We sell walking robots and robot arms as kits for schools and hobbyists, and have them made under contract. We now want our own joint: a dual-shaft digital servo with a fixed and a swinging U bracket.

1. Volume is 50,000 a year. The factory price, complete, should be no more than 12 US dollars.
2. At 7.4 V it gives 20 kg cm at stall and turns 60 degrees in 0.15 s without load. Travel is 270 degrees.
3. It lifts and lowers 0.65 kg at 100 mm from the axis without pause, in dry rooms up to 35 °C.
4. A blocked arm must neither burn it out nor break its drive.
5. Children turn the joints by hand with the power off. It must survive that, and may go limp without power.
6. In its middle position it fits within 75 mm high, 65 mm along the axis and 25 mm wide, without the lead. It weighs no more than 110 g.
7. Free play at the arm stays under 1 degree.
8. Each bracket bolts to our frames, or to the next joint, by four M3 screws on a 14 mm circle. The output has the standard 25-tooth servo spline, 5.8 mm across, with an M3 thread, so that common horns fit.
9. Supply is 5 to 7.4 V at 3 A at most. Pulses of 500 to 2500 microseconds set the angle. The lead ends in a three-way 2.54 mm servo plug.
10. Customers take the brackets off with cross-head screwdrivers only.

The maker will be a small-drives firm. Such firms have die casting, milling, plastic and rubber moulding, laser cutting, presswork, sintering, turning, grinding, heat treatment, anodising, plating and circuit assembly, and gear hobs from module 0.3 up. They buy motors, sensors, bearings, cable and fasteners from catalogue suppliers.

# The design

**What the torque and the width ask for**

1. **Loads.** 20 kg cm is 1.96 N m, and a blocked arm puts all of it through the drive. The working load is 0.65 kg × 9.81 × 0.1 m = 0.64 N m, a third of stall. I size the teeth for stall and the motor's heat for the working load.

2. **Motor and ratio.** A brushed motor, 15.5 mm across and 18 long, runs at 21,500 rpm and stalls at 8.5 mN m and 2.7 A. A brushless one would need a dearer drive, and the price rules it out. 60 degrees in 0.15 s is 67 rpm, which asks for a ratio of about 322; the tooth counts below give 324. At an estimated 71 % efficiency, 8.5 mN m × 324 × 0.71 = 1.95 N m.

3. **Four spur meshes.** A self-locking worm would fight a child's hand, so it loses. Three spur meshes are too wide: with 3:1 at the output, the other two need 10.4:1 each. A 9-tooth pinion then drives 94 teeth, which at module 0.3 is 28 mm across, over the 25 allowed. Four meshes (9:52, 11:50, 9:37 and 11:33) keep every wheel within 17 mm.

4. **Folded train.** Gears 1 and 3 share a pin 11 mm from the output axis. Gear 2 lies in line with the motor, 20.2 mm from the output axis. A small bridge over the motor pinion carries gear 2, whose wheel is a bell that covers the bridge. The case is 40.3 x 20.3 mm at its widest.

**Keeping the teeth whole when the arm is blocked**

5. **Tooth materials.** The tooth forces at stall are about 6, 25, 96 and 238 N; the last is 1.96 N m / 8.25 mm. Brass serves the first mesh: 6.3 N / (1 × 0.3 mm²), times about 4 for the tooth's form, is 84 MPa at the roots against a yield of about 300. The other three are carburised 16MnCr5, with estimated stresses of up to 375 MPa at the roots and 1680 MPa on the flanks, still to be tested.

6. **Output shaft.** Its spline is finer than module 0.3, so our hobs can't cut it. I press spline and shaft together from powder and sinter them. The 33-tooth wheel is hobbed apart and pressed onto 20 coarse teeth of the shaft.

7. **Bearings.** The last mesh pushes with 238 / cos 20° = 253 N, almost midway between two ball bearings 14.6 mm apart, so they take about 130 and 123 N of it. Gears 1 and 3 run greased on a hardened 2 mm pin held in brass seats. The pin bends to an estimated 450 to 700 MPa at stall, which is to be tested.

8. **Current limit.** The controller chops the current at 2.8 A and cuts it to 0.9 A after 2 s of stall. It stops the motor at 85 °C on the can until it has cooled to 65.

**A second shaft without a through shaft**

9. **Idler.** A shaft right through the case would take the place of the angle sensor, which sits in line with the output. Instead the rear cover has a fixed 5.8 mm boss, and an aluminium disc turns on it with an acetal bush. The bush floats 0.3 mm each way and so takes up the scatter of the bracket's bends.

10. **Angle sensor.** A magnetic sensor wouldn't wear, but the price favours a potentiometer. Its 330 degree track covers the travel. Its split shaft, 2.6 mm across, springs into a 2.4 mm slot in the output shaft, so it adds no play.

**Case and brackets**

11. **Case.** Three mouldings in PA6-GF30. A die-cast middle section would carry heat better, but its bearing and pin seats would need machining; moulded seats are used as they come. The price decides this, and the cost is scatter: each gear seat must stay within a 0.11 mm position zone.

12. **Brackets.** Both are 2 mm 5052 aluminium, bent to an inside radius of 2 mm. The driven arm takes the whole torque: at most 1960 N mm / 61 mm³ = 32 MPa across its centre and screw holes. The web is weaker. A blocked load 100 mm out twists it with 1.96 × 70.5 / 100 = 1.38 N m. At its outer holes that is 1380 / (13.6 × 2² / 3) = 76 MPa in shear, against a yield of about 110; to be tested. A longer arm brings nearly the full 1.96 N m and 108 MPa, which leaves no margin, so the web needs thicker sheet. The model still has 2 mm.

13. **Travel.** The lead leaves inside the bracket's sweep. The case reaches 10.1 mm from the middle plane, and the lead, laid flat down its side, adds 1.5. With the swinging web's inner face 25 mm from the axis, the bare case would be cleared, but the lead would stop the bracket at about 133 degrees. So the face lies 27.5 mm from the axis. At 135 degrees its edge stands 27.5 sin 135° + 10 cos 135° = 12.37 mm from the middle plane, which clears the 11.64 mm of case and lead by 0.7. The bracket touches the lead at about 137 degrees and the bare case at about 140, before the sensor's track ends.

14. **Room for nuts.** The case stands about 4.6 mm clear of the fixed web, enough for M3 nuts.

**Lead and board**

15. The flat three-core lead leaves through a grommet in the rear seam, whose inner flange takes a pull to the case wall. One board carries controller and motor bridge. It is soldered to the motor's tags and clamped at its other end between two posts and two ledges. Three slack wires join it to the sensor.

**Making, at 50,000 a year**

- Case sections: injection moulded, with 0.5 degree of draft on the main walls.
- Brackets: pierced, notched and bent in progressive dies, then anodised.
- Discs: turned from 6061 bar, drilled and tapped; the driven one is broached for the spline.
- Gears: turned and hobbed. The shortened teeth of pinions 1 to 3 are pressed into broached holes in their wheels, so no keys are needed. The steel ones are carburised; the bores of pinions 1 and 3 are reamed before that.
- Pin seats: turned and knurled brass.
- Bush: moulded acetal. Grommet: TPU moulded onto the lead.
- Bought: motor, potentiometer, two ball bearings, 2 x 16 pin, plug, screws.

**Assembly**

1. Press seats and bearings into the case parts, and pinions into wheels.
2. Screw the potentiometer and the motor under the deck; bed the motor in heat-conducting silicone.
3. Solder lead and sensor wires to the board, set it on the motor's tags and solder these.
4. Slide gear 1 under the bridge and press the pin through it. Fit gear 2, the output shaft, then gear 3, whose wheel overlaps the output wheel. Grease.
5. Close both covers with four 2 x 30 screws.
6. Fit the short bracket, both discs, then the long bracket. The centre screws go in last, since their heads would stop the long bracket from sliding on.

For service, both brackets and the driven disc come off before the gear cover opens: the disc traps the cover, and the short bracket covers two case screws. A new motor means taking out the gears above its screws, unsoldering the board and cutting the silicone.

**Check against the brief**

1. Price: not costed, so the 12 dollars stay open until quotes for all parts and the assembly are summed. The brushed motor, potentiometer and moulded case serve it.
2. Stall torque: 1.95 N m on paper, with no margin over 20 kg cm; to be tested. Speed: 21,500 / 324 = 66 rpm, or 0.151 s for 60 degrees before gear friction, so it is narrowly missed; by how much is to be tested. Before release the motor must become faster and a little stronger. Both raise its 2.7 A, so the winding and the 2.8 A chop have to be set together by test, within the supply's 3 A. The model doesn't have this change yet: it still has the present motor. Travel: met, with 0.7 mm to spare when the lead is laid flat down the case's side. A hard push by hand can still end on the lead, so that is to be tested too.
3. Continuous load: the winding rises by an estimated 70 K, to about 105 °C in a 35 °C room. Whether the can then stays below its 85 °C cut-off is to be tested.
4. Blocked arm: current and temperature are limited, but that this saves the winding isn't shown. At 0.9 A it still takes 0.9² × 7.4 / 2.7 = 2.2 W, against 1.4 W under the working load; its heat before the can reaches 85 °C has to be worked out. The long bracket's web needs thicker sheet for longer arms; it, the gears and the pin are to be tested.
5. Turning by hand: nothing locks, and there is no brake. There are no end stops either, so a hard push ends with the bracket against the case. To be tested.
6. Size: 66.2 mm high, 56.8 over the screw heads, 20.3 wide, of 75, 65 and 25; met. Mass: about 95 g estimated, of 110; met on that estimate, which the first sample must confirm on the scales.
7. Free play: thinned teeth give about 0.4 degrees. With running clearances and seat scatter I estimate 0.75. The driven disc's spline has another 0.02 mm / 2.75 mm = 0.4 degrees, which only the centre screw's clamp holds. With about 2 kN on its two faces that is 2 × 0.15 × 2000 N × 2.1 mm = 1.3 N m, so at stall it slips and the target is missed, at about 1.15 degrees. The disc's spline must be broached to fit without play, which the model doesn't show yet. To be tested.
8. Bolt circles, spline and thread: met in size. Only 2.8 mm of the spline stands clear of the case's boss, so the fit of common horns is to be tested.
9. Supply, pulses and plug: met with the present motor, chopped at 2.8 A, provided that the chop scatters by less than 0.2 A; the shunt's and converter's tolerances have to be added up for that. Whether 3 A is enough for the faster one is to be tested: it leaves 3 / 2.7 = 1.11, or 11 %, for speed and torque together.
10. Cross-head screws throughout: met.

The seams have no seals, which suits dry rooms only.

design.py (build123d, millimetres) builds the pieces and their assembly, and ends with product, the parts list, where each made piece names the folder of its shop programs. Its other words: bodies: what moves as one, the first standing still; joins: how the copies of a body hold; joints: a tree, each at 0 in the pose drawn; flexible: thin and springy; couples: gears, screws, belts and cables; cables: drawn only; order: each copy with the way it comes from, and how far; show: about six seconds of the product at work; stands: false if it is held, hung or bolted down; mounted: what a wall, door or bench holds; yearly: how many are made in a year; spec: the ratings, loads, sizes and flows of such a product; drives: what moves each axis; tools: tool points with their payload; tolerances: datums, sizes and fits that matter, by piece. Part 1 of 2:

FILE: design.py
"""Dual-shaft digital robot servo, 20 kg cm and 270 degrees, with a long and a short U bracket."""
import math
from collections import namedtuple

from build123d import *


# The servo's own frame: x across the case, y from the output toward the motor, z along the axis from the rear face.
AXIS_HEIGHT = 36.7
REAR_FACE = -20.0
LEAN = -4.0  # the long bracket, from the middle of its travel
TRAVEL, STALL_TORQUE = 270.0, 1.96  # degrees and Nm

# Case
CASE_W, CASE_L, CASE_R = 20.0, 40.0, 1.5
CASE_MID = 10.0
CASE_TOP = CASE_MID - CASE_L / 2
REAR_SEAM, FRONT_SEAM, FRONT_FACE, BOSS_FACE = 11.0, 27.0, 39.0, 40.5
BEVEL_LENGTH, BEVEL_DEPTH = 2.5, 0.9
SEAM_BREAK = 0.1
DRAFT = 0.5
WALL, FLOOR, FLOOR_R = 1.75, 1.5, 0.45
LAP_INSET, LAP_HEIGHT, LAP_PLAY = 0.95, 1.0, 0.05
SCREW_X, SCREW_PITCH = 7.5, 15.0
CORNERS = [(sx * SCREW_X, CASE_MID + sy * (CASE_L - CASE_W + 2 * SCREW_X) / 2) for sy in (-1, 1) for sx in (-1, 1)]
FLANGE_CENTRE = CORNERS[-1][1] - SCREW_PITCH / 2
REAR_SCREWS = [(sx * SCREW_X, FLANGE_CENTRE + sy * SCREW_PITCH / 2) for sy in (-1, 1) for sx in (-1, 1)]
FRONT_SCREWS = [(sx * 7.0, FLANGE_CENTRE + sy * 2.2) for sy in (-1, 1) for sx in (-1, 1)]
SPARE_HOLES = [(x, y + 3.0) for x, y in CORNERS[:2]]
COLUMN_R, PILOT_D, PILOT_LEAD, SCREW_CLEAR_D = 2.1, 1.6, 0.25, 2.2
NOTCH_R, NOTCH_FLOOR = 1.9, 36.5
PILOT_DEPTH, PILOT_FLOOR = 4.7, 0.9  # the bracket screws' holes are blind
FRONT_BOSS_END = FRONT_FACE - PILOT_DEPTH - PILOT_FLOOR
OUTPUT_BOSS_D, GEAR_ROOM_R = 13.0, 8.75
DECK_UNDER, DECK_TOP = 22.8, 25.0
BRIDGE_D, BRIDGE_CEILING, BRIDGE_TOP, BRIDGE_PLAY = 7.0, 27.1, 30.1, 0.3
CRADLE_WALL, CRADLE_HEIGHT, CRADLE_PLAY = 1.0, 8.0, 0.15
POST_X, POST_Y = (6.4, 8.1), (-4.0, -2.9)  # two posts hold the board down on the rear cover's ledges
PIVOT_D, PIVOT_PILOT_D, PIVOT_PILOT_END = 5.8, 2.4, 1.8
LEAD_IN = 0.3

# Gear train, 324 : 1 in four meshes
# At stall the three steel meshes carry 25, 96 and 238 N: 375 MPa at the roots and 1680 MPa on the flanks at most
Gear = namedtuple("Gear", "module teeth shift tip angle", defaults=[20])
MOTOR_PINION, WHEEL_1 = Gear(0.3, 9, 0.45, 3.5), Gear(0.3, 52, -0.28, 16.0)
PINION_1, WHEEL_2 = Gear(0.3, 11, 0.5, 4.15), Gear(0.3, 50, -0.33, 15.4)
PINION_2, WHEEL_3 = Gear(0.4, 9, 0.55, 4.75), Gear(0.4, 37, -0.55, 15.15)
PINION_3, OUTPUT_WHEEL = Gear(0.5, 11, 0.4, 6.85), Gear(0.5, 33, -0.4, 17.0)
SPLINE = Gear(0.22, 25, 0.0, 5.8, 30)  # the standard 25T servo spline, 5.8 across
# The output wheel is hobbed apart and pressed onto teeth of its shaft, since the shop has no hob for the spline
HUB_TEETH = Gear(0.5, 20, 0.2, 11.2)
BACKLASH = 0.02  # off each gear's teeth
SEAT_POSITION = 0.11  # the zone that each gear's seat in the mouldings keeps about its place
CENTRE_PIN = OUTPUT_WHEEL.module * (OUTPUT_WHEEL.teeth + PINION_3.teeth) / 2
MOTOR_AXIS = CENTRE_PIN + WHEEL_3.module * (WHEEL_3.teeth + PINION_2.teeth) / 2
# The centre pin is pressed into the deck's seat and slips into the cover's; gears 1 and 3 run on it, and gear 2 on its own journals
PIN_D, CENTRE_PIN_L, CENTRE_PIN_FLOOR = 2.01, 16.0, 22.1
DECK_SEAT_BORE, SEAT_BORE, GEAR_BORE, JOURNAL_D = 2.0, 2.02, 2.03, 2.0
SEAT_D, SEAT_L, SEAT_PROUD, COVER_SEAT = 4.0, 2.0, 0.2, 36.2
DECK_SEAT_FLANGE = (5.2, 0.3)
BRIDGE_SEAT = BRIDGE_TOP + SEAT_PROUD - SEAT_L
PRESS = 0.03  # on the diameter, metal in metal
SEAT_PRESS, BEARING_PRESS = 0.04, 0.08  # in the mouldings: 1 % at most, and more than their bores scatter
EDGE, BORE_LEAD = 0.1, 0.2
# Each gear's two faces along the axis; the stacks on the centre pin and of gear 2 float by 0.2 and 0.15
MOTOR_PINION_Z = (24.2, 26.8)
WHEEL_1_Z, PINION_1_Z = (25.5, 26.5), (25.35, 28.6)
WHEEL_2_Z, PINION_2_Z, BELL_Z = (27.05, 28.25), (30.5, 35.95), (30.7, 33.0)
WHEEL_3_Z, PINION_3_Z = (33.5, 35.9), (28.65, 36.1)
OUTPUT_WHEEL_Z = (28.8, 33.2)
JOURNAL_L, COLLAR_D, COLLAR_L = 1.8, 2.9, 0.15
BELL_D, BELL_BORE = 10.0, 7.6
MOTOR_PINION_BORE = 1.45
# The toothed hole that takes each pinion's shortened teeth: drill, and size over the teeth
SOCKET_1, SOCKET_2, SOCKET_3, HUB_SOCKET, SPLINE_SOCKET = (3.2, 3.7), (3.5, 4.2), (5.2, 6.2), (9.5, 10.6), (5.2, 5.85)

# Output shaft and its ball bearings (bore, outside, width)
FRONT_BEARING, DECK_BEARING = (6.0, 10.0, 3.0), (5.0, 9.0, 3.0)  # MR106ZZ and MR95ZZ
FRONT_BEARING_Z, DECK_BEARING_Z = 36.6, DECK_TOP - DECK_BEARING[2]
FRONT_LIP_D, DECK_LIP_D = 8.6, 6.8
FRONT_SHOULDER_D, DECK_SHOULDER_D = 6.5, 5.4
DECK_SHOULDER_Z = DECK_TOP + 0.1  # the shaft's end float between its bearings
SHAFT_Z = (22.2, 43.3)
HUB_START = 27.3  # the hub's teeth keep their full height under the output wheel, which is pressed against them
SPLINE_START = FRONT_BEARING_Z + FRONT_BEARING[2]
SHAFT_THREAD_DEPTH, SHAFT_DRILL_DEPTH = 6.5, 8.0
SLOT_W, SLOT_L, SLOT_DEPTH, SLOT_DRILL_DEPTH = 2.4, 3.1, 3.5, 5.0
SLOT_R, SLOT_MOUTH_D = 0.6, 3.7

# Motor and potentiometer
MOTOR_D, MOTOR_L, MOTOR_SHAFT_D = 15.5, 18.0, 1.5
MOTOR_NOSE_D, MOTOR_NOSE_L, MOTOR_TAIL_D = 4.0, 1.2, 4.5
NOSE_PLAY = 0.02
MOTOR_CAP_D, MOTOR_CAP_L = 14.5, 0.6  # the nylon brush cap keeps the can off the board's tracks
MOTOR_SCREWS = [(s * 5.5, MOTOR_AXIS) for s in (-1, 1)]
MOTOR_TAGS = [(s * 5.5, MOTOR_AXIS) for s in (-1, 1)]
POT_W, POT_L, POT_H, POT_FACE, POT_EAR = 9.0, 11.0, 5.0, DECK_UNDER - 2.0, 0.8
POT_SHAFT_D, POT_PIN_L = 3.0, 2.0
PRONG_SLIT, PRONG_STEM, PRONG_SPREAD, PRONG_PAD = 0.6, 2.3, 2.6, 1.3  # across the slit, the stems and the free tips; the tips' length
POT_SCREWS = [(s * 6.4, 0.0) for s in (-1, 1)]
POT_PINS = [(k * 2.5, 4.5) for k in (-1, 0, 1)]

# Board
BOARD_T = 0.8
BOARD_TOP = DECK_UNDER - MOTOR_L
BOARD_Z = BOARD_TOP - BOARD_T
BOARD_W, BOARD_L, BOARD_NOTCH, BOSS_NOTCH_R = 16.0, 36.0, 2.9, 2.4
TAG_HOLE_D, LEAD_HOLE_D, POT_HOLE_D, TAIL_HOLE_D = 1.7, 0.9, 0.6, 5.0
LEAD_PADS = [(k * 2.2, -2.6) for k in (-1, 0, 1)]
POT_PADS = [(0.0, 7.6 + k * 1.6) for k in (-1, 0, 1)]

# Discs: the standard 20 mm servo disc, four M3 on a 14 mm circle, tapped right through
DISC_D, DISC_T, DISC_CIRCLE, DISC_THREAD = 20.0, 2.5, 14.0, 3.0
DISC_EDGE = 0.25
IDLER_FACE, DRIVEN_FACE = -4.7, 44.3
HUB_D, HUB_L, NOSE_D = 10.0, 1.0, 7.2
DRIVEN_WEB = DRIVEN_FACE - SHAFT_Z[1]  # it seats on the shaft's end
DRIVEN_DISC_L, IDLER_DISC_L = DRIVEN_FACE - SPLINE_START - 0.3, DISC_T + HUB_L
CHIP_GROOVE = (6.0, 0.5)  # the spline's broach runs out in it
BUSH_D, BUSH_PRESS = 8.0, 0.09  # its flange keeps the bush captive
END_FLOAT = 0.3  # each way: the idler gives way as the long bracket slides on, and takes up the scatter of its bends
BUSH_BORE = 6.1  # it closes to 6 when pressed in

# Brackets
SHEET, STRIP = 2.0, 20.0
BEND_R = 2.0  # one thickness
LONG_INSIDE, LONG_REACH = DRIVEN_FACE - IDLER_FACE, 29.5  # at the ends of its travel the web clears the lead, laid flat down the case's side
FORK_PLAY = 0.1  # the short bracket slides on over the covers' bevels, and its screws close this gap
SHORT_INSIDE, SHORT_HEIGHT, SHORT_CORNER_R = FRONT_FACE + FORK_PLAY, 26.8, 2.5
ARM_HOLE_D, WEB_HOLE_D, SPARE_HOLE_D = 8.0, 6.0, 3.0
FIXING_D = 3.2  # for M3, ISO 273 fine
BRACKET_SCREW_HOLE_D = 2.4
GRID = DISC_CIRCLE / 2 * math.cos(math.radians(45))
OUTER_ROW = 14.5
SHORT_WEB_HOLES = [(0, 0, WEB_HOLE_D)] + [(sx * GRID, sy * GRID, FIXING_D) for sx in (-1, 1) for sy in (-1, 1)]
LONG_WEB_HOLES = SHORT_WEB_HOLES + [(sx * GRID, sy * OUTER_ROW, FIXING_D) for sx in (-1, 1) for sy in (-1, 1)]
DISC_SCREWS = [(DISC_CIRCLE / 2 * dx, DISC_CIRCLE / 2 * dy) for dx, dy in ((1, 0), (0, 1), (-1, 0), (0, -1))]
ARM_HOLES = [(0, 0, ARM_HOLE_D)] + [(x, z, FIXING_D) for x, z in DISC_SCREWS] + [(s * GRID, GRID, SPARE_HOLE_D) for s in (-1, 1)]
FLANGE_HOLE_Z = AXIS_HEIGHT - FLANGE_CENTRE
REAR_FLANGE_HOLES, FRONT_FLANGE_HOLES = (
    [(0, FLANGE_HOLE_Z, ARM_HOLE_D)] + [(x, AXIS_HEIGHT - y, BRACKET_SCREW_HOLE_D) for x, y in screws] for screws in (REAR_SCREWS, FRONT_SCREWS))
DISC_ROOM = 0.5  # round the idler disc's rim, which floats past the rear flange's upper edge
DISC_RELIEF = (0, AXIS_HEIGHT, DISC_D + 2 * DISC_ROOM)

# Lead, grommet (width, thickness) and tie
CORE_D = 1.5
POT_WIRE_D = 0.7
GROMMET_COLLAR = (6.7, 4.0)
RIBBON_WEB = 0.8
# The grommet is moulded onto the lead, and its flange takes a pull to the case's wall
GROMMET_NECK, GROMMET_NOTCH, GROMMET_FLANGE = (6.3, 3.3), (6.1, 3.1), (8.1, 5.1)
GROMMET_OUT = 2.5
GROMMET_IN = 1.3
TIE_Y, TIE_D = -0.8, 1.5
TIE_LOOP = [(5.5, 59.6), (9.6, 54.0), (7.0, 48.0), (-2.0, 47.6), (-8.0, 47.5), (-11.2, 48.2), (-12.6, 50.5), (-12.0, 55.0), (-9.0, 58.9), (-3.0, 60.2)]
# The hank: x, y, z of the middle core, and the ribbon's roll, which is 0 with brown on top
HANK = [
    (0.4, -12.2, 55.2, -90), (1.4, -16.0, 56.4, -115), (0.4, -20.4, 56.4, -150), (-3.8, -22.7, 56.1, -175), (-8.0, -20.3, 55.4, -180),
    (-9.0, -15.6, 53.7, -185), (-9.2, -9.1, 51.0, -205), (-9.4, -3.0, 49.6, -245), (-10.2, 2.5, 49.2, -290), (-11.6, 7.5, 49.0, -340),
    (-12.0, 13.5, 49.0, -360), (-8.0, 18.0, 49.1, -360), (-2.4, 16.2, 49.1, -360), (2.2, 9.0, 49.2, -360), (6.0, 0.0, 49.8, -360),
    (8.0, -7.0, 51.0, -360), (6.6, -13.0, 52.2, -360), (1.4, -16.2, 53.0, -360), (-3.8, -14.4, 53.5, -360), (-6.6, -10.0, 53.8, -360),
    (-9.0, -4.0, 53.4, -360), (-11.3, 2.9, 52.4, -360), (-13.8, 10.0, 51.2, -360), (-16.4, 15.8, 50.5, -360), (-16.1, 20.5, 50.3, -360),
    (-11.9, 23.0, 50.1, -360), (-6.4, 22.6, 50.4, -360), (0.4, 18.6, 51.0, -360), (5.0, 10.6, 52.8, -360), (7.6, 1.0, 55.0, -360),
    (7.6, -8.0, 57.4, -360), (4.0, -13.6, 58.8, -360), (-1.8, -14.2, 58.9, -360), (-6.0, -9.8, 58.2, -360), (-8.3, -3.2, 57.5, -355),
    (-10.4, 4.0, 56.7, -345), (-12.5, 11.2, 55.8, -335), (-14.9, 16.4, 54.8, -325), (-15.0, 20.7, 54.6, -325), (-10.8, 23.1, 54.5, -350),
    (-6.0, 21.0, 54.4, -360), (-3.6, 15.6, 54.6, -360)]
PLUG_MOUTH = (-3.0, 7.5, 55.75)
PLUG_W, PLUG_T, PLUG_L, PLUG_PITCH = 7.9, 2.7, 14.0, 2.54  # the three-way 2.54 mm servo socket

# Screws: thread, length, head diameter, head height
DISC_SCREW, IDLER_SCREW, BRACKET_SCREW = (3.0, 5.0, 4.8, 1.9), (3.0, 6.0, 4.6, 2.4), (2.0, 6.0, 3.2, 1.3)
CENTRE_SCREW = (3.0, 6.0, 5.5, 2.0)  # its head passes the centre hole of a bracket's web
CASE_SCREW, POT_SCREW, MOTOR_SCREW = (2.0, 30.0, 3.2, 1.3), (2.0, 5.0, 3.2, 1.3), (1.6, 4.0, 3.2, 1.3)
SCREW_FLANGE = (7.2, 0.6)

UP = (Align.CENTER, Align.CENTER, Align.MIN)
DOWN = (Align.CENTER, Align.CENTER, Align.MAX)
FLIP = Rot(180, 0, 0)


def level(z):
    return Plane.XY.offset(z)


def span(faces):
    return faces[1] - faces[0]


def polar(r, angle):
    return (r * math.cos(angle), r * math.sin(angle))


def half_tooth(gear, r):
    """Half the angle that an involute tooth takes up at radius r."""
    pressure, pitch_d = math.radians(gear.angle), gear.module * gear.teeth
    thickness = gear.module * (math.pi / 2 + 2 * gear.shift * math.tan(pressure)) - BACKLASH
    roll = math.acos(min(1.0, pitch_d / 2 * math.cos(pressure) / r))
    return thickness / pitch_d + math.tan(pressure) - pressure - math.tan(roll) + roll


def root_d(gear):
    return gear.module * (gear.teeth - 2.5 + 2 * gear.shift)


def gear_sketch(gear):
    """The gear's outline, with a tooth on +x and rounded roots."""
    root, tip, pitch = root_d(gear) / 2, gear.tip / 2, 2 * math.pi / gear.teeth
    clear = root + 0.2 * gear.module
    foot = max(clear, gear.module * gear.teeth / 2 * math.cos(math.radians(gear.angle)))
    flank = [(r, half_tooth(gear, r)) for r in (foot, (foot + tip) / 2, tip)]
    wide = flank[0][1]
    with BuildSketch(mode=Mode.PRIVATE) as outline:
        with BuildLine():
            for a in (k * pitch for k in range(gear.teeth)):
                for side in (-1, 1):
                    ThreePointArc(*[polar(r, a + side * half) for r, half in flank])
                    if foot > clear:
                        Line(polar(clear, a + side * wide), polar(foot, a + side * wide))
                ThreePointArc(*[polar(tip, a + side * flank[-1][1]) for side in (-1, 0, 1)])
                ThreePointArc(polar(clear, a + wide), polar(root, a + pitch / 2), polar(clear, a + pitch - wide))
        make_face()
    return outline.sketch


def socket_points(gear, socket, play=0.0):
    """The broached hole that takes this gear's teeth; where they are pressed in, the flanks have no play."""
    inner, outer = socket[0] / 2, socket[1] / 2
    flank = [(r, half_tooth(gear, r) + play / 2 / r) for r in (inner, (inner + outer) / 2, outer)]
    tooth = [(r, -half) for r, half in flank] + [(outer, 0)] + flank[::-1] + [(inner, math.pi / gear.teeth)]
    return [polar(r, 2 * math.pi * k / gear.teeth + a) for k in range(gear.teeth) for r, a in tooth]


def turned(profile):
    """The half section of a round piece, from its (diameter, z) corners."""
    with BuildSketch(Plane.XZ, mode=Mode.PRIVATE) as section:
        Polygon(*[(d / 2, z) for d, z in profile], align=None)
    return section.sketch


def drafted(sketch, amount, angle=DRAFT):
    """Prisms along z from a level sketch; they narrow by angle on their way."""
    z, way = sketch.bounding_box().min.Z, math.copysign(1, amount)
    prisms = []
    for face in sketch.faces():
        with BuildPart(mode=Mode.PRIVATE) as prism:
            extrude(face, abs(amount), dir=(0, 0, way))
            draft([f for f in prism.faces() if abs(f.normal_at().Z) < 0.5], Plane(origin=(0, 0, z), z_dir=(0, 0, way)), angle)
        prisms.append(prism.part)
    return prisms


def seat(d, depth, lead=LEAD_IN, angle=0.0):
    """What a flat-bottomed hole with a lead-in takes away, from z = 0 down; d is its size at the bottom, and angle its draft."""
    mouth = d + 2 * (depth - lead) * math.tan(math.radians(angle))
    with BuildPart(mode=Mode.PRIVATE) as hole:
        revolve(turned([(0, 0), (mouth + 2 * lead, 0), (mouth, -lead), (d, -depth), (0, -depth)]), Axis.Z)
    return hole.part


def countersink(d):
    """What a 90 degree countersink of that diameter takes away, from z = 0 down."""
    with BuildPart(mode=Mode.PRIVATE) as cone:
        Cone(0, d / 2, d / 2, align=DOWN)
    return cone.part


def case_outline(z, inset=0.0):
    with BuildSketch(level(z), mode=Mode.PRIVATE) as outline:
        with Locations((0, CASE_MID)):
            RectangleRounded(CASE_W - 2 * inset, CASE_L - 2 * inset, CASE_R - inset)
    return outline.sketch


def corner_blocks(z, radius):
    """A block in each corner of the case, rounded about its screw."""
    with BuildSketch(level(z), mode=Mode.PRIVATE) as blocks:
        with Locations(*[(x + math.copysign(radius, x), y + math.copysign(radius, y)) for x, y in CORNERS]):
            RectangleRounded(4 * radius, 4 * radius, radius)
    return blocks.sketch


def room_outline(z):
    """The inside of the case, round its four screw columns."""
    with BuildSketch(level(z), mode=Mode.PRIVATE) as room:
        with Locations((0, CASE_MID)):
            Rectangle(CASE_W - 2 * WALL, CASE_L - 2 * WALL)
        add(corner_blocks(0, COLUMN_R), mode=Mode.SUBTRACT)
        fillet([v for v in room.vertices() if abs(v.X) > CASE_W / 2 - WALL - 0.01 or abs(v.Y - CASE_MID) > CASE_L / 2 - WALL - 0.01], 0.6)
    return room.sketch


def hollow(mouth, floor):
    """What a case part's room takes away: drafted from its mouth, and rounded at its floor."""
    with BuildPart(mode=Mode.PRIVATE) as room:
        add(drafted(room_outline(mouth), floor - mouth))
        fillet(room.edges().group_by(Axis.Z)[-1 if floor > mouth else 0], FLOOR_R)
    return room.part


def lap_outline(z, play=0.0):
    """The lips that register a seam, or with play their rebate; both stop short of the corner columns."""
    with BuildSketch(level(z), mode=Mode.PRIVATE) as lap:
        add(case_outline(0, LAP_INSET - play))
        add(corner_blocks(0, COLUMN_R + 0.5 - 2 * play), mode=Mode.SUBTRACT)
    return lap.sketch


def cover_skin(seam, face):
    """A cover's outside: drafted from its seam, and bevelled round its face."""
    way = math.copysign(1, face - seam)
    lean = (abs(face - seam) - BEVEL_LENGTH) * math.tan(math.radians(DRAFT))
    rows = [(seam, 0), (face - way * BEVEL_LENGTH, lean), (face, lean + BEVEL_DEPTH)]
    with BuildPart(mode=Mode.PRIVATE) as skin:
        for (z0, inset0), (z1, inset1) in zip(rows, rows[1:]):
            add(drafted(case_outline(z0, inset0), z1 - z0, math.degrees(math.atan((inset1 - inset0) / abs(z1 - z0)))))
    return skin.part


def grommet_notch(way):
    """The half of the lead's way out that lies on one side of the rear seam."""
    with BuildSketch(Plane.XZ.offset(-CASE_TOP + 1), mode=Mode.PRIVATE) as notch:
        with Locations((0, REAR_SEAM - way * 1.5)):
            RectangleRounded(GROMMET_NOTCH[0], GROMMET_NOTCH[1] + 3.0, GROMMET_NOTCH[1] / 2)
    return notch.sketch


def make_rear_cover():
    lap = REAR_SEAM - LAP_HEIGHT - LAP_PLAY
    with BuildPart() as cover:
        add(cover_skin(REAR_SEAM, 0))
        add(hollow(REAR_SEAM, FLOOR), mode=Mode.SUBTRACT)
        extrude(lap_outline(lap, LAP_PLAY), 2 * LAP_HEIGHT, mode=Mode.SUBTRACT)
        # Bosses for the bracket's screws, and round the spare holes two ledges for the board
        with BuildSketch(level(PILOT_DEPTH + PILOT_FLOOR), mode=Mode.PRIVATE) as bosses:
            with Locations(*REAR_SCREWS[:2]):
                Circle(COLUMN_R)
        add(drafted(bosses.sketch, FLOOR - PILOT_DEPTH - PILOT_FLOOR, -DRAFT))
        with BuildSketch(level(BOARD_Z), mode=Mode.PRIVATE) as ledges:
            with Locations(*SPARE_HOLES):
                Circle(COLUMN_R)
            with Locations(*[(x, y - COLUMN_R) for x, y in SPARE_HOLES]):
                Rectangle(1.8 * COLUMN_R, 2 * COLUMN_R)
        add(drafted(ledges.sketch, FLOOR - BOARD_Z, -DRAFT))
        add(cover_skin(REAR_SEAM, 0), mode=Mode.INTERSECT)
        # Idler pivot
        with Locations((0, 0, IDLER_FACE)):
            Cylinder(PIVOT_D / 2, PIVOT_PILOT_END + 0.8 - IDLER_FACE, align=UP)
        chamfer(cover.edges().group_by(Axis.Z)[0], 0.3)
        with Locations(-level(IDLER_FACE)):
            add(seat(PIVOT_PILOT_D, PIVOT_PILOT_END - IDLER_FACE, 0.3, DRAFT), mode=Mode.SUBTRACT)
        # Pilot holes: from both ends at the corners, and blind elsewhere
        for places, depth in ((CORNERS + REAR_SCREWS[:2], PILOT_DEPTH), (SPARE_HOLES, BOARD_Z - PILOT_FLOOR)):
            with Locations(*[Pos(x, y) * FLIP for x, y in places]):
                add(seat(PILOT_D, depth, PILOT_LEAD, DRAFT), mode=Mode.SUBTRACT)
        with Locations(*[(x, y, REAR_SEAM) for x, y in CORNERS]):
            add(seat(PILOT_D, REAR_SEAM - PILOT_DEPTH, PILOT_LEAD, DRAFT), mode=Mode.SUBTRACT)
        extrude(grommet_notch(-1), WALL + 2, dir=(0, 1, 0), mode=Mode.SUBTRACT)
    return cover.part


def bridge_window(z):
    """Where the first wheel reaches under the bridge; it leaves two thirds of the bore round the motor's nose."""
    with BuildSketch(level(z), mode=Mode.PRIVATE) as window:
        with Locations((0, MOTOR_AXIS)):
            Circle(BRIDGE_D / 2 + 0.1)
        with Locations((0, CENTRE_PIN)):
            Circle(WHEEL_1.tip / 2 + BRIDGE_PLAY, mode=Mode.INTERSECT)
    return window.sketch


def post_outline(z, outer):
    """The board's two posts, from their inner faces out to x = outer."""
    with BuildSketch(level(z), mode=Mode.PRIVATE) as posts:
        with Locations(*[(s * (POST_X[0] + outer) / 2, sum(POST_Y) / 2) for s in (-1, 1)]):
            Rectangle(outer - POST_X[0], span(POST_Y))
    return posts.sketch


def make_middle_case():
    lap, rim_lean = REAR_SEAM - LAP_HEIGHT, (FRONT_SEAM - REAR_SEAM) * math.tan(math.radians(DRAFT))
    with BuildPart() as case:
        add(drafted(case_outline(REAR_SEAM, -rim_lean), FRONT_SEAM - REAR_SEAM))
        chamfer(case.edges().group_by(Axis.Z)[0], SEAM_BREAK)
        extrude(lap_outline(lap), LAP_HEIGHT)
        extrude(lap_outline(DECK_TOP, LAP_PLAY), FRONT_SEAM - DECK_TOP, mode=Mode.SUBTRACT)
        add(hollow(lap, DECK_UNDER), mode=Mode.SUBTRACT)
        # The board's posts run on from two ribs on the side walls
        add(drafted(post_outline(lap, CASE_W / 2 - LAP_INSET - 0.3), DECK_UNDER - lap, -DRAFT))
        add(drafted(post_outline(lap, POST_X[1]), BOARD_TOP - lap))
        # Under the deck: the bearing's cup with the potentiometer's two pads, the motor's cradle, and a pad for the centre pin
        with BuildSketch(level(POT_FACE)):
            Circle(DECK_BEARING[1] / 2 + 1.3)
            Rectangle(CASE_W - WALL, 2 * COLUMN_R)
        extrude(amount=DECK_UNDER - POT_FACE)
        with BuildSketch(level(DECK_UNDER), mode=Mode.PRIVATE) as cradle:
            with Locations((0, MOTOR_AXIS)):
                Circle(MOTOR_D / 2 + CRADLE_PLAY + CRADLE_WALL)
            with Locations((0, CENTRE_PIN + 4.0)):
                Rectangle(CASE_W, CASE_W, align=(Align.CENTER, Align.MAX), mode=Mode.INTERSECT)
                Rectangle(CASE_W - WALL, CRADLE_WALL, align=(Align.CENTER, Align.MAX))
            with Locations((0, MOTOR_AXIS)):
                Circle(MOTOR_D / 2 + CRADLE_PLAY, mode=Mode.SUBTRACT)
        add(drafted(cradle.sketch, -CRADLE_HEIGHT))
        with BuildSketch(level(DECK_UNDER)):
            with Locations((0, CENTRE_PIN)):
                Circle(SEAT_D / 2 + CRADLE_WALL)
            with Locations((0, MOTOR_AXIS)):
                Circle(MOTOR_D / 2 + CRADLE_PLAY + CRADLE_WALL / 2, mode=Mode.SUBTRACT)
        extrude(amount=CENTRE_PIN_FLOOR - DECK_UNDER - 1.0)
        # The bridge over the motor pinion carries gear 2, and its bore centres the motor's nose
        with Locations((0, MOTOR_AXIS, DECK_TOP)):
            Cone(BRIDGE_D / 2, BRIDGE_D / 2 - 0.1, BRIDGE_TOP - DECK_TOP, align=UP)
        with Locations(Pos(0, MOTOR_AXIS, DECK_UNDER) * FLIP):
            add(seat(MOTOR_NOSE_D + NOSE_PLAY, MOTOR_NOSE_L + 0.2), mode=Mode.SUBTRACT)
            add(seat(MOTOR_NOSE_D - 0.1, BRIDGE_CEILING - DECK_UNDER, angle=DRAFT), mode=Mode.SUBTRACT)
        add(drafted(bridge_window(DECK_UNDER), BRIDGE_CEILING - DECK_UNDER), mode=Mode.SUBTRACT)
        # Seats of gear 2, of the centre pin and of the output's lower bearing
        for y, top, floor in ((MOTOR_AXIS, BRIDGE_TOP, BRIDGE_SEAT), (CENTRE_PIN, DECK_TOP, CENTRE_PIN_FLOOR)):
            with Locations((0, y, top)):
                add(seat(SEAT_D - SEAT_PRESS, top - floor, BORE_LEAD), mode=Mode.SUBTRACT)
        with Locations((0, 0, DECK_TOP)):
            add(seat(DECK_BEARING[1] - BEARING_PRESS, DECK_BEARING[2]), mode=Mode.SUBTRACT)
            Hole(DECK_LIP_D / 2, 2 * DECK_BEARING[2])
        for places, d, z0, z1 in ((CORNERS, SCREW_CLEAR_D, REAR_SEAM, FRONT_SEAM), (POT_SCREWS, PILOT_D, POT_FACE, DECK_TOP)):
            with Locations(*[Pos(x, y, z0) * FLIP for x, y in places]):
                add(seat(d, z1 - z0, 0.1, DRAFT), mode=Mode.SUBTRACT)
        with Locations(*MOTOR_SCREWS):
            Hole(MOTOR_SCREW[0] / 2 + 0.1, FRONT_SEAM)
        extrude(grommet_notch(1), WALL + 2, dir=(0, 1, 0), mode=Mode.SUBTRACT)
    return case.part


def make_gear_cover():
    lap, ceiling = DECK_TOP + LAP_PLAY, FRONT_FACE - FLOOR
    with BuildPart() as cover:
        add(cover_skin(FRONT_SEAM, FRONT_FACE))
        # The lips find the middle case before the pin and the journal find their seats
        extrude(case_outline(lap, LAP_INSET), FRONT_SEAM - lap)
        chamfer(cover.edges().group_by(Axis.Z)[0], LEAD_IN)
        with BuildSketch(level(lap)):
            add(corner_blocks(0, COLUMN_R + 0.5))
            Rectangle(CASE_W, 6.4)
            Rectangle(6.4, 2 * CASE_L)
        extrude(amount=FRONT_SEAM - lap, mode=Mode.SUBTRACT)
        add(hollow(lap, ceiling), mode=Mode.SUBTRACT)
        with Locations((0, 0, lap)):
            Cone(GEAR_ROOM_R + 0.08, GEAR_ROOM_R, OUTPUT_WHEEL_Z[1] + 0.8 - lap, align=UP, mode=Mode.SUBTRACT)
        # Under the ceiling: pads behind the screw heads, the bearing's cup, the pin seats and the bracket's bosses
        with BuildSketch(level(NOTCH_FLOOR - 1.2)):
            add(corner_blocks(0, NOTCH_R + 1.0))
            add(case_outline(0, 1.0), mode=Mode.INTERSECT)
        extrude(amount=ceiling - NOTCH_FLOOR + 1.2)
        with BuildSketch(level(FRONT_BEARING_Z)):
            Circle(OUTPUT_BOSS_D / 2)
            with Locations((0, MOTOR_AXIS / 2)):
                Rectangle(1.2, MOTOR_AXIS)
        extrude(amount=ceiling - FRONT_BEARING_Z)
        with Locations((0, CENTRE_PIN, COVER_SEAT + SEAT_PROUD), (0, MOTOR_AXIS, COVER_SEAT + SEAT_PROUD)):
            Cylinder(SEAT_D / 2 + 1.3, ceiling - COVER_SEAT, align=UP)
        with BuildSketch(level(FRONT_BOSS_END), mode=Mode.PRIVATE) as bosses:
            pitch = FRONT_SCREWS[2][1] - FRONT_SCREWS[0][1]
            with Locations(*[(x, FLANGE_CENTRE) for x, _ in FRONT_SCREWS[:2]]):
                SlotCenterToCenter(pitch, 2 * COLUMN_R - 0.4, rotation=90)
            with Locations(*[(s * (CASE_W / 2 - WALL), FLANGE_CENTRE) for s in (-1, 1)]):
                Rectangle(1.8, pitch + 2 * COLUMN_R - 1.0)
        add(drafted(bosses.sketch, ceiling - FRONT_BOSS_END, -DRAFT))
        # Output boss
        with Locations((0, 0, FRONT_FACE)):
            Cone(OUTPUT_BOSS_D / 2, OUTPUT_BOSS_D / 2 - 0.2, BOSS_FACE - FRONT_FACE, align=UP)
        with Locations(-level(FRONT_BEARING_Z)):
            add(seat(FRONT_BEARING[1] - BEARING_PRESS, FRONT_BEARING[2]), mode=Mode.SUBTRACT)
            Hole(FRONT_LIP_D / 2, 2 * FRONT_BEARING[2])
        with Locations(*[Pos(0, y, COVER_SEAT + SEAT_PROUD) * FLIP for y in (CENTRE_PIN, MOTOR_AXIS)]):
            add(seat(SEAT_D - SEAT_PRESS, SEAT_L - SEAT_PROUD, BORE_LEAD), mode=Mode.SUBTRACT)
        # The case screws' heads lie in notches at the corners
        extrude(corner_blocks(NOTCH_FLOOR, NOTCH_R), FRONT_FACE - NOTCH_FLOOR + 1, mode=Mode.SUBTRACT)
        with Locations(*[Pos(x, y, FRONT_SEAM) * FLIP for x, y in CORNERS]):
            add(seat(SCREW_CLEAR_D, NOTCH_FLOOR - FRONT_SEAM, 0.15, DRAFT), mode=Mode.SUBTRACT)
        with Locations(*[(x, y, FRONT_FACE) for x, y in FRONT_SCREWS]):
            add(seat(PILOT_D, PILOT_DEPTH, PILOT_LEAD, DRAFT), mode=Mode.SUBTRACT)
    return cover.part


def u_section(inside, web, tip):
    """A U seen along its bends: the web's outer face at height web, the legs running to height tip."""
    way = math.copysign(1, tip - web)
    with BuildSketch(Plane.YZ, mode=Mode.PRIVATE) as section:
        with Locations((0, tip)):
            RectangleRounded(inside + 2 * SHEET, 2 * abs(tip - web), BEND_R + SHEET)
            RectangleRounded(inside, 2 * (abs(tip - web) - SHEET), BEND_R, mode=Mode.SUBTRACT)
            Rectangle(2 * inside, 2 * inside, align=(Align.CENTER, Align.MIN if way > 0 else Align.MAX), mode=Mode.SUBTRACT)
    return section.sketch


def pierced(plane, holes):
    with BuildSketch(plane, mode=Mode.PRIVATE) as pattern:
        for u, v, d in holes:
            with Locations((u, v)):
                Circle(d / 2)
    return pattern.sketch


def make_long_bracket():
    """Its origin lies on the joint's axis, midway between the arms."""
    with BuildPart() as bracket:
        extrude(u_section(LONG_INSIDE, LONG_REACH, -STRIP / 2), STRIP / 2, both=True)
        with BuildSketch(Plane.XZ):
            Circle(STRIP / 2)
            Rectangle(STRIP, LONG_REACH, align=(Align.CENTER, Align.MIN))
        extrude(amount=LONG_INSIDE, both=True, mode=Mode.INTERSECT)
        extrude(pierced(Plane.XZ, ARM_HOLES), LONG_INSIDE, both=True, mode=Mode.SUBTRACT)
        extrude(pierced(level(LONG_REACH), LONG_WEB_HOLES), -SHEET, mode=Mode.SUBTRACT)
    return bracket.part


def make_short_bracket():
    """Its origin lies in the middle of the web's outer face."""
    with BuildPart() as bracket:
        extrude(u_section(SHORT_INSIDE, 0, SHORT_HEIGHT), STRIP / 2, both=True)
        fillet(bracket.edges().filter_by(Axis.Y).group_by(Axis.Z)[-1].group_by(Axis.Y)[0], SHORT_CORNER_R)
        with BuildSketch(Plane.XZ):
            with Locations((0, FLANGE_HOLE_Z)):
                Rectangle(2 * STRIP, STRIP, align=(Align.CENTER, Align.MIN))
                Circle(STRIP / 2, mode=Mode.SUBTRACT)
        extrude(amount=-SHORT_INSIDE, mode=Mode.SUBTRACT)
        extrude(pierced(Plane.XZ, [*REAR_FLANGE_HOLES, DISC_RELIEF]), SHORT_INSIDE, mode=Mode.SUBTRACT)
        extrude(pierced(Plane.XZ, FRONT_FLANGE_HOLES), -SHORT_INSIDE, mode=Mode.SUBTRACT)
        extrude(pierced(Plane.XY, SHORT_WEB_HOLES), SHEET, mode=Mode.SUBTRACT)
    return bracket.part


def disc_profile(bore, length):
    """A disc's flange and hub from the outer face inward, as (diameter, z)."""
    e = DISC_EDGE
    return [(DISC_D - 2 * e, 0), (DISC_D, e), (DISC_D, DISC_T - e), (DISC_D - 2 * e, DISC_T), (HUB_D, DISC_T), (HUB_D, DISC_T + HUB_L)] + (
        [(NOSE_D, DISC_T + HUB_L), (NOSE_D, length)] if length > DISC_T + HUB_L else []) + [(bore + 0.6, length), (bore, length - 0.3), (bore, 0)]


def make_driven_disc():
    """Its spline is blind, and the centre screw clamps its web on the shaft's end."""
    with BuildPart() as disc:
        revolve(turned(disc_profile(SPLINE_SOCKET[0], DRIVEN_DISC_L)), Axis.Z)
        with BuildSketch(level(DRIVEN_WEB)):
            Polygon(*socket_points(SPLINE, SPLINE_SOCKET, BACKLASH), align=None)
        extrude(amount=DRIVEN_DISC_L, mode=Mode.SUBTRACT)
        with Locations((0, 0, DRIVEN_WEB)):
            Cylinder(CHIP_GROOVE[0] / 2, CHIP_GROOVE[1], align=UP, mode=Mode.SUBTRACT)
        Cylinder(HUB_D / 2, DRIVEN_WEB, align=UP)
        Hole(FIXING_D / 2)
        with Locations(*DISC_SCREWS):
            Hole(DISC_THREAD / 2)
    return disc.part


def make_idler_disc():
    with BuildPart() as disc:
        revolve(turned(disc_profile(BUSH_D, IDLER_DISC_L)), Axis.Z)
        with Locations(*DISC_SCREWS):
            Hole(DISC_THREAD / 2)
    return disc.part


def make_idler_bush():
    """Its origin lies on the idler disc's outer face."""
    d, end = BUSH_D + BUSH_PRESS, -IDLER_FACE - END_FLOAT
    with BuildPart() as bush:
        revolve(turned([(BUSH_BORE, END_FLOAT), (d - 0.5, END_FLOAT), (d, END_FLOAT + 0.4), (d, IDLER_DISC_L), (HUB_D, IDLER_DISC_L), (HUB_D, end),
                        (BUSH_BORE + 0.6, end), (BUSH_BORE, end - 0.3)]), Axis.Z)
    return bush.part


def pinion_profile(gear, length, socket=None, stub=0.0):
    """A pinion's blank as (diameter, z); the stub that is pressed into its wheel starts at z = 0, with a lead-in."""
    if socket:
        d = socket[1] + PRESS
        start = [(d - 2 * BORE_LEAD, 0), (d, LEAD_IN), (d, stub), (gear.tip, stub)]
    else:
        start = [(gear.tip - 2 * EDGE, 0), (gear.tip, EDGE)]
    return [*start, (gear.tip, length - EDGE), (gear.tip - 2 * EDGE, length)]


def journal_profile(face, way):
    """One of gear 2's journals with its thrust collar, from the pinion's face outward."""
    shoulder, end = face + way * COLLAR_L, face + way * (COLLAR_L + JOURNAL_L)
    return [(COLLAR_D, face), (COLLAR_D, shoulder), (JOURNAL_D, shoulder), (JOURNAL_D, end - way * BORE_LEAD), (JOURNAL_D - 2 * BORE_LEAD, end)]


MOTOR_PINION_BLANK = pinion_profile(MOTOR_PINION, span(MOTOR_PINION_Z))
PINION_1_BLANK = pinion_profile(PINION_1, span(PINION_1_Z), SOCKET_1, WHEEL_1_Z[1] - PINION_1_Z[0])
PINION_2_BLANK = [*journal_profile(0, -1)[::-1], *pinion_profile(PINION_2, span(PINION_2_Z), SOCKET_2, BELL_Z[1] - PINION_2_Z[0]),
                  *journal_profile(span(PINION_2_Z), 1)]
PINION_3_BLANK = pinion_profile(PINION_3, span(PINION_3_Z), SOCKET_3, PINION_3_Z[1] - WHEEL_3_Z[0])


def pinion(gear, blank, bore, lead=0.0):
    """lead: the chamfer at the bore's toothed end, where the pin enters."""
    start, end = blank[0][1], blank[-1][1]
    mouth = [(bore + 2 * lead, end), (bore, end - lead)] if lead else [(bore, end)]
    with BuildPart() as part:
        revolve(turned([(bore, start), *blank, *mouth]), Axis.Z)
        extrude(gear_sketch(gear), end, both=True, mode=Mode.INTERSECT)
    return part.part


def make_motor_pinion():
    return pinion(MOTOR_PINION, MOTOR_PINION_BLANK, MOTOR_PINION_BORE)


def make_first_pinion():
    return pinion(PINION_1, PINION_1_BLANK, GEAR_BORE, BORE_LEAD)


def make_second_pinion():
    """It is solid, and one with its two journals."""
    return pinion(PINION_2, PINION_2_BLANK, 0)


def make_third_pinion():
    return pinion(PINION_3, PINION_3_BLANK, GEAR_BORE, LEAD_IN)


def socket_mouth(socket):
    """The countersink that leads a pinion's teeth into their socket."""
    return socket[1] + EDGE


def flat_wheel(gear, width, mate, socket):
    """Its pinion enters from above."""
    with BuildPart() as wheel:
        extrude(gear_sketch(gear), width)
        with BuildSketch():
            Polygon(*socket_points(mate, socket), align=None)
        extrude(amount=width, mode=Mode.SUBTRACT)
        with Locations((0, 0, width)):
            add(countersink(socket_mouth(socket)), mode=Mode.SUBTRACT)
    return wheel.part


def make_first_wheel():
    return flat_wheel(WHEEL_1, span(WHEEL_1_Z), PINION_1, SOCKET_1)


def make_third_wheel():
    return flat_wheel(WHEEL_3, span(WHEEL_3_Z), PINION_3, SOCKET_3)


BELL_CEILING, BELL_TOP = (z - WHEEL_2_Z[0] for z in BELL_Z)


def make_second_wheel():
    """A bell that covers the bridge."""
    with BuildPart() as wheel:
        extrude(gear_sketch(WHEEL_2), span(WHEEL_2_Z))
        Cylinder(BELL_D / 2, BELL_TOP, align=UP)
        chamfer(wheel.edges().group_by(Axis.Z)[-1], 0.3)
        Cylinder(BELL_BORE / 2, BELL_CEILING, align=UP, mode=Mode.SUBTRACT)
        with BuildSketch():
            Polygon(*socket_points(PINION_2, SOCKET_2), align=None)
        extrude(amount=BELL_TOP, mode=Mode.SUBTRACT)
        with Locations((0, 0, BELL_TOP)):
            add(countersink(socket_mouth(SOCKET_2)), mode=Mode.SUBTRACT)
    return wheel.part


def make_output_gear():
    return flat_wheel(OUTPUT_WHEEL, span(OUTPUT_WHEEL_Z), HUB_TEETH, HUB_SOCKET)


WHEEL_SEAT_D = HUB_SOCKET[1] + PRESS
SHAFT_BLANK = [
    (DECK_BEARING[0] - 0.5, SHAFT_Z[0]), (DECK_BEARING[0], SHAFT_Z[0] + LEAD_IN), (DECK_BEARING[0], DECK_SHOULDER_Z), (DECK_SHOULDER_D, DECK_SHOULDER_Z),
    (DECK_SHOULDER_D, HUB_START), (HUB_TEETH.tip, HUB_START), (HUB_TEETH.tip, OUTPUT_WHEEL_Z[0]), (WHEEL_SEAT_D, OUTPUT_WHEEL_Z[0]),
    (WHEEL_SEAT_D, OUTPUT_WHEEL_Z[1] - LEAD_IN), (WHEEL_SEAT_D - 2 * LEAD_IN, OUTPUT_WHEEL_Z[1]), (FRONT_SHOULDER_D, OUTPUT_WHEEL_Z[1]),
    (FRONT_SHOULDER_D, FRONT_BEARING_Z), (FRONT_BEARING[0], FRONT_BEARING_Z), (FRONT_BEARING[0], SPLINE_START - 0.3), (SPLINE.tip, SPLINE_START - 0.1),
    (SPLINE.tip, SHAFT_Z[1] - LEAD_IN), (SPLINE.tip - 2 * LEAD_IN, SHAFT_Z[1])]


def drilled(d, depth):
    """The half section of a hole with its 118 degree point, from z = 0 up."""
    return turned([(0, 0), (d, 0), (d, depth), (0, depth + d / 2 / math.tan(math.radians(59)))])


def make_output_shaft():
    """It keeps the servo's z."""
    with BuildPart() as shaft:
        revolve(turned([(0, SHAFT_Z[0]), *SHAFT_BLANK, (0, SHAFT_Z[1])]), Axis.Z)
        for teeth, (z0, z1) in ((HUB_TEETH, (HUB_START, OUTPUT_WHEEL_Z[1])), (SPLINE, (SPLINE_START, SHAFT_Z[1]))):
            with BuildSketch(level(z0)):
                Circle(teeth.tip / 2 + 0.5)
                add(gear_sketch(teeth), mode=Mode.SUBTRACT)
            extrude(amount=z1 - z0, mode=Mode.SUBTRACT)
        # M3 for the centre screw
        revolve(Plane(origin=(0, 0, SHAFT_Z[1]), z_dir=(0, 0, -1)) * drilled(2.5, SHAFT_DRILL_DEPTH), Axis.Z, mode=Mode.SUBTRACT)
        with Locations((0, 0, SHAFT_Z[1])):
            Hole(CENTRE_SCREW[0] / 2, SHAFT_THREAD_DEPTH)
        # The slot that turns the potentiometer
        revolve(level(SHAFT_Z[0]) * drilled(SLOT_W, SLOT_DRILL_DEPTH), Axis.Z, mode=Mode.SUBTRACT)
        with BuildSketch(level(SHAFT_Z[0])):
            RectangleRounded(SLOT_L, SLOT_W, SLOT_R)
        extrude(amount=SLOT_DEPTH, mode=Mode.SUBTRACT)
        with Locations(Pos(0, 0, SHAFT_Z[0]) * FLIP):
            add(countersink(SLOT_MOUTH_D), mode=Mode.SUBTRACT)
    return shaft.part


# A seat's outside, from the end that is pressed in to its thrust face
SEAT_BLANK = [(SEAT_D - 2 * BORE_LEAD, 0), (SEAT_D, BORE_LEAD), (SEAT_D, SEAT_L - EDGE), (SEAT_D - 2 * EDGE, SEAT_L)]
DECK_SEAT_SHANK = DECK_TOP - DECK_UNDER - 0.1
DECK_SEAT_BLANK = [*SEAT_BLANK[:2], (SEAT_D, DECK_SEAT_SHANK), (DECK_SEAT_FLANGE[0], DECK_SEAT_SHANK), (DECK_SEAT_FLANGE[0], DECK_SEAT_SHANK + DECK_SEAT_FLANGE[1])]


def brass_seat(blank, bore):
    face = blank[-1][1]
    with BuildPart() as bush:
        revolve(turned([(bore, 0), *blank, (bore + 2 * BORE_LEAD, face), (bore, face - BORE_LEAD)]), Axis.Z)
    return bush.part


def make_pin_seat():
    return brass_seat(SEAT_BLANK, SEAT_BORE)


def make_deck_seat():
    return brass_seat(DECK_SEAT_BLANK, DECK_SEAT_BORE)

def ribbon_section():
    with BuildSketch(mode=Mode.PRIVATE) as ribbon:
        Rectangle(2 * CORE_D, RIBBON_WEB)
        with GridLocations(CORE_D, 0, 3, 1):
            Circle(CORE_D / 2)
    return ribbon.sketch


def make_grommet():
    """Its origin lies on the case's outer face, and z points out along the lead."""
    steps = ((GROMMET_FLANGE, -WALL - 0.1 - GROMMET_IN, GROMMET_IN), (GROMMET_NECK, -WALL - 0.1, WALL + 0.25), (GROMMET_COLLAR, 0.15, GROMMET_OUT))
    with BuildPart() as grommet:
        for size, z, length in steps:
            with BuildSketch(level(z)):
                SlotOverall(*size)
            extrude(amount=length)
        fillet(grommet.edges().group_by(Axis.Z)[-1], 0.5)
        extrude(ribbon_section(), 2 * GROMMET_OUT, both=True, mode=Mode.SUBTRACT)
    return grommet.part


BOARD_CORNERS = [(sx * x, CASE_MID + sy * y) for sx, sy, way in ((1, 1, 1), (-1, 1, -1), (-1, -1, 1), (1, -1, -1)) for x, y in (
    (BOARD_W / 2, BOARD_L / 2 - BOARD_NOTCH), (BOARD_W / 2 - BOARD_NOTCH + 1, BOARD_L / 2 - BOARD_NOTCH),
    (BOARD_W / 2 - BOARD_NOTCH, BOARD_L / 2 - BOARD_NOTCH + 1), (BOARD_W / 2 - BOARD_NOTCH, BOARD_L / 2))[::way]]


def board_outline():
    """Notched round the corner columns and the rear cover's two bosses."""
    with BuildSketch(mode=Mode.PRIVATE) as outline:
        Polygon(*BOARD_CORNERS, align=None)
        with Locations(*REAR_SCREWS[:2]):
            Circle(BOSS_NOTCH_R, mode=Mode.SUBTRACT)
    return outline.sketch


def make_control_board():
    with BuildPart() as board:
        extrude(board_outline(), BOARD_T, dir=(0, 0, 1))
        for places, d in ((MOTOR_TAGS, TAG_HOLE_D), (LEAD_PADS, LEAD_HOLE_D), (POT_PADS, POT_HOLE_D), ([(0, MOTOR_AXIS)], TAIL_HOLE_D)):
            with Locations(*places):
                Hole(d / 2)
    return board.part


def make_motor():
    """The origin lies on its front face."""
    # Can, nylon brush cap and tags are one solid of one finish
    with BuildPart() as motor:
        Cylinder(MOTOR_D / 2, MOTOR_L - MOTOR_CAP_L, align=DOWN)
        fillet(motor.edges().group_by(Axis.Z)[-1], 0.6)
        Cylinder(MOTOR_NOSE_D / 2, MOTOR_NOSE_L, align=UP)
        with Locations((0, 0, -MOTOR_L)):
            Cylinder(MOTOR_CAP_D / 2, MOTOR_CAP_L, align=UP)
            Cylinder(MOTOR_TAIL_D / 2, 1.2, align=DOWN)
            with Locations(*[(x, 0) for x, _ in MOTOR_TAGS]):
                Box(0.3, 1.4, 2.0, align=DOWN)
        chamfer(motor.edges().filter_by(Axis.X).group_by(Axis.Z)[0], 0.4)
        with Locations(*[(x, 0) for x, _ in MOTOR_SCREWS]):
            Hole(MOTOR_SCREW[0] / 2, 2.5)
        Hole(MOTOR_SHAFT_D / 2 + 0.02, MOTOR_L - 1)
    return motor.part


def make_motor_shaft():
    with BuildPart() as shaft:
        with Locations((0, 0, MOTOR_PINION_Z[1] - DECK_UNDER)):
            Cylinder(MOTOR_SHAFT_D / 2, MOTOR_PINION_Z[1] - BOARD_TOP - 1.05, align=DOWN)
        chamfer(shaft.edges().group_by(Axis.Z)[-1], 0.15)
    return shaft.part


def make_potentiometer():
    """The origin lies on its mounting face."""
    with BuildPart() as pot:
        with BuildSketch():
            RectangleRounded(POT_W, POT_L, 1.0)
        extrude(amount=-POT_H)
        with BuildSketch():
            SlotCenterToCenter(2 * POT_SCREWS[1][0], 3.2)
            with Locations(*POT_SCREWS):
                Circle(SCREW_CLEAR_D / 2, mode=Mode.SUBTRACT)
        extrude(amount=-POT_EAR)
        Cylinder(DECK_LIP_D / 2 - 0.05, 0.8, align=UP)
        with Locations(*[(x, y, -POT_H) for x, y in POT_PINS]):
            Box(0.9, 0.4, POT_PIN_L, align=DOWN)
        Hole(POT_SHAFT_D / 2 + 0.02, POT_H - 1)
    return pot.part


def make_potentiometer_shaft():
    """Drawn free: the slot in the output shaft closes its two prongs by 0.1 each, so the feedback has no play."""
    tip = SHAFT_Z[0] + SLOT_DEPTH - 0.3 - POT_FACE
    with BuildPart() as shaft:
        with Locations((0, 0, tip)):
            Cylinder(POT_SHAFT_D / 2, tip + POT_H - 1.05, align=DOWN)
        with BuildSketch(Plane.YZ):
            Polygon((PRONG_STEM / 2, 0.9), (PRONG_STEM / 2, tip - PRONG_PAD), (PRONG_SPREAD / 2, tip - PRONG_PAD + 0.2), (PRONG_SPREAD / 2, tip - 0.5),
                    (PRONG_SPREAD / 2 - LEAD_IN, tip), (POT_SHAFT_D, tip), (POT_SHAFT_D, 0.9), align=None)
            mirror(about=Plane.YZ)
            with Locations((0, 0.6)):
                Rectangle(PRONG_SLIT, tip, align=(Align.CENTER, Align.MIN))
        extrude(amount=POT_SHAFT_D, both=True, mode=Mode.SUBTRACT)
    return shaft.part


def inner_ring(bore, outside, width):
    with BuildPart() as ring:
        Cylinder((bore + 0.3 * (outside - bore)) / 2, width, align=UP)
        Hole(bore / 2)
        chamfer(ring.edges().filter_by(GeomType.CIRCLE).sort_by(SortBy.RADIUS)[:2], 0.15)
    return ring.part


def outer_ring(bore, outside, width):
    # Balls and shields are one solid with the ring
    gap, land = bore + 0.3 * (outside - bore) + 0.05, outside - 0.25 * (outside - bore)
    with BuildPart() as ring:
        revolve(turned([(gap, 0.2), (land, 0.2), (land, 0), (outside, 0), (outside, width), (land, width), (land, width - 0.2), (gap, width - 0.2)]), Axis.Z)
    return ring.part


def make_front_bearing_inner():
    return inner_ring(*FRONT_BEARING)


def make_front_bearing_outer():
    return outer_ring(*FRONT_BEARING)


def make_deck_bearing_inner():
    return inner_ring(*DECK_BEARING)


def make_deck_bearing_outer():
    return outer_ring(*DECK_BEARING)


def make_centre_pin():
    with BuildPart() as pin:
        Cylinder(PIN_D / 2, CENTRE_PIN_L, align=UP)
        chamfer(pin.edges().filter_by(GeomType.CIRCLE), BORE_LEAD)
    return pin.part


def pan_screw(d, length, head_d, head_h, flange=None):
    """A cross-recessed pan head; the origin lies under the head."""
    with BuildPart() as screw:
        Cylinder(d / 2, length, align=DOWN)
        chamfer(screw.edges().group_by(Axis.Z)[0], 0.12 * d)
        Cylinder(head_d / 2, head_h, align=UP)
        fillet(screw.edges().group_by(Axis.Z)[-1], 0.55 * head_h)
        if flange:
            Cylinder(flange[0] / 2, flange[1], align=UP)
        with BuildSketch(Plane.XZ) as wing:
            Polygon((-0.4 * head_d, head_h), (-0.12 * head_d, 0.2 * head_h), (0.12 * head_d, 0.2 * head_h), (0.4 * head_d, head_h), align=None)
        extrude(amount=0.08 * head_d, both=True, mode=Mode.SUBTRACT)
        extrude(wing.sketch.rotate(Axis.Z, 90), 0.08 * head_d, both=True, mode=Mode.SUBTRACT)
        with Locations((0, 0, head_h)):
            Cone(0.1 * head_d, 0.26 * head_d, 0.75 * head_h, align=DOWN, mode=Mode.SUBTRACT)
    return screw.part


def make_disc_screw():
    return pan_screw(*DISC_SCREW)


def make_centre_screw():
    return pan_screw(*CENTRE_SCREW)


def make_idler_screw():
    return pan_screw(*IDLER_SCREW, SCREW_FLANGE)


def make_bracket_screw():
    return pan_screw(*BRACKET_SCREW)


def make_case_screw():
    return pan_screw(*CASE_SCREW)


def make_potentiometer_screw():
    return pan_screw(*POT_SCREW)


def make_motor_screw():
    return pan_screw(*MOTOR_SCREW)


def make_lead_plug():
    """The cores enter at z = 0, and the pins at the far end."""
    # Its three crimp contacts are left out
    with BuildPart() as plug:
        Box(PLUG_W, PLUG_T, PLUG_L, align=UP)
        chamfer(plug.edges().filter_by(Axis.Z).group_by(Axis.Y)[-1], 0.6)
        with GridLocations(PLUG_PITCH, 0, 3, 1):
            Box(1.8, 1.8, 3.0, align=UP, mode=Mode.SUBTRACT)
            with Locations((0, 0, PLUG_L)):
                Box(0.9, 0.9, 6.0, align=DOWN, mode=Mode.SUBTRACT)
    return plug.part


SERVO = Pos(0, REAR_FACE, AXIS_HEIGHT) * Rot(-90, 0, 0)
PLUG_AT = Pos(PLUG_MOUTH) * Rot(90, 0, 0) * Rot(0, 0, 90)


def at(x, y, z, turn=0.0):
    """A place in the servo's own frame."""
    return SERVO * Pos(x, y, z) * Rot(0, 0, turn)


def point(x, y, z):
    return [round(v, 2) for v in at(x, y, z).position]


def meshed(gear, turn, way, mate):
    """How far the mate, which lies toward way, is turned to mesh with the gear."""
    return way + 180 - (0.5 - (way - turn) * gear.teeth / 360) * 360 / mate.teeth


GEAR_3_TURN = meshed(OUTPUT_WHEEL, LEAN, 90, PINION_3)
GEAR_2_TURN = meshed(WHEEL_3, GEAR_3_TURN, 90, PINION_2)
GEAR_1_TURN = meshed(WHEEL_2, GEAR_2_TURN, -90, PINION_1)
ROTOR_TURN = meshed(WHEEL_1, GEAR_1_TURN, 90, MOTOR_PINION)

if __name__ == "__main__":
    pin_seat, disc_screw, bracket_screw = make_pin_seat(), make_disc_screw(), make_bracket_screw()
    case_screw, pot_screw, motor_screw = make_case_screw(), make_potentiometer_screw(), make_motor_screw()
    assembly = Compound(children=[
        Pos(0, REAR_FACE + SHORT_INSIDE / 2, 0) * make_short_bracket(),  # Short bracket-1
        SERVO * make_rear_cover(),  # Rear cover-1
        SERVO * make_middle_case(),  # Middle case-1
        SERVO * make_gear_cover(),  # Gear cover-1
        Pos(0, REAR_FACE + (IDLER_FACE + DRIVEN_FACE) / 2, AXIS_HEIGHT) * Rot(0, LEAN, 0) * make_long_bracket(),  # Long bracket-1
        at(0, 0, DRIVEN_FACE, LEAN) * FLIP * make_driven_disc(),  # Driven disc-1
        at(0, 0, IDLER_FACE, LEAN) * make_idler_disc(),  # Idler disc-1
        at(0, 0, IDLER_FACE, LEAN) * make_idler_bush(),  # Idler bush-1
        at(0, 0, 0, LEAN) * make_output_shaft(),  # Output shaft-1
        at(0, 0, OUTPUT_WHEEL_Z[1], LEAN) * FLIP * make_output_gear(),  # Output gear-1
        at(0, CENTRE_PIN, PINION_3_Z[1], GEAR_3_TURN) * FLIP * make_third_pinion(),  # Third pinion-1
        at(0, CENTRE_PIN, WHEEL_3_Z[1], GEAR_3_TURN) * FLIP * make_third_wheel(),  # Third wheel-1
        at(0, MOTOR_AXIS, PINION_2_Z[0], GEAR_2_TURN) * make_second_pinion(),  # Second pinion-1
        at(0, MOTOR_AXIS, WHEEL_2_Z[0], GEAR_2_TURN) * make_second_wheel(),  # Second wheel-1
        at(0, CENTRE_PIN, PINION_1_Z[0], GEAR_1_TURN) * make_first_pinion(),  # First pinion-1
        at(0, CENTRE_PIN, WHEEL_1_Z[0], GEAR_1_TURN) * make_first_wheel(),  # First wheel-1
        at(0, MOTOR_AXIS, MOTOR_PINION_Z[0], ROTOR_TURN) * make_motor_pinion(),  # Motor pinion-1
        at(0, MOTOR_AXIS, DECK_UNDER) * make_motor(),  # Motor-1
        at(0, MOTOR_AXIS, DECK_UNDER, ROTOR_TURN) * make_motor_shaft(),  # Motor shaft-1
        at(0, 0, POT_FACE) * make_potentiometer(),  # Potentiometer-1
        at(0, 0, POT_FACE, LEAN) * make_potentiometer_shaft(),  # Potentiometer shaft-1
        at(0, 0, BOARD_Z) * make_control_board(),  # Control board-1
        at(0, 0, FRONT_BEARING_Z) * make_front_bearing_outer(),  # Front bearing outer-1
        at(0, 0, FRONT_BEARING_Z) * make_front_bearing_inner(),  # Front bearing inner-1
        at(0, 0, DECK_BEARING_Z) * make_deck_bearing_outer(),  # Deck bearing outer-1
        at(0, 0, DECK_BEARING_Z) * make_deck_bearing_inner(),  # Deck bearing inner-1
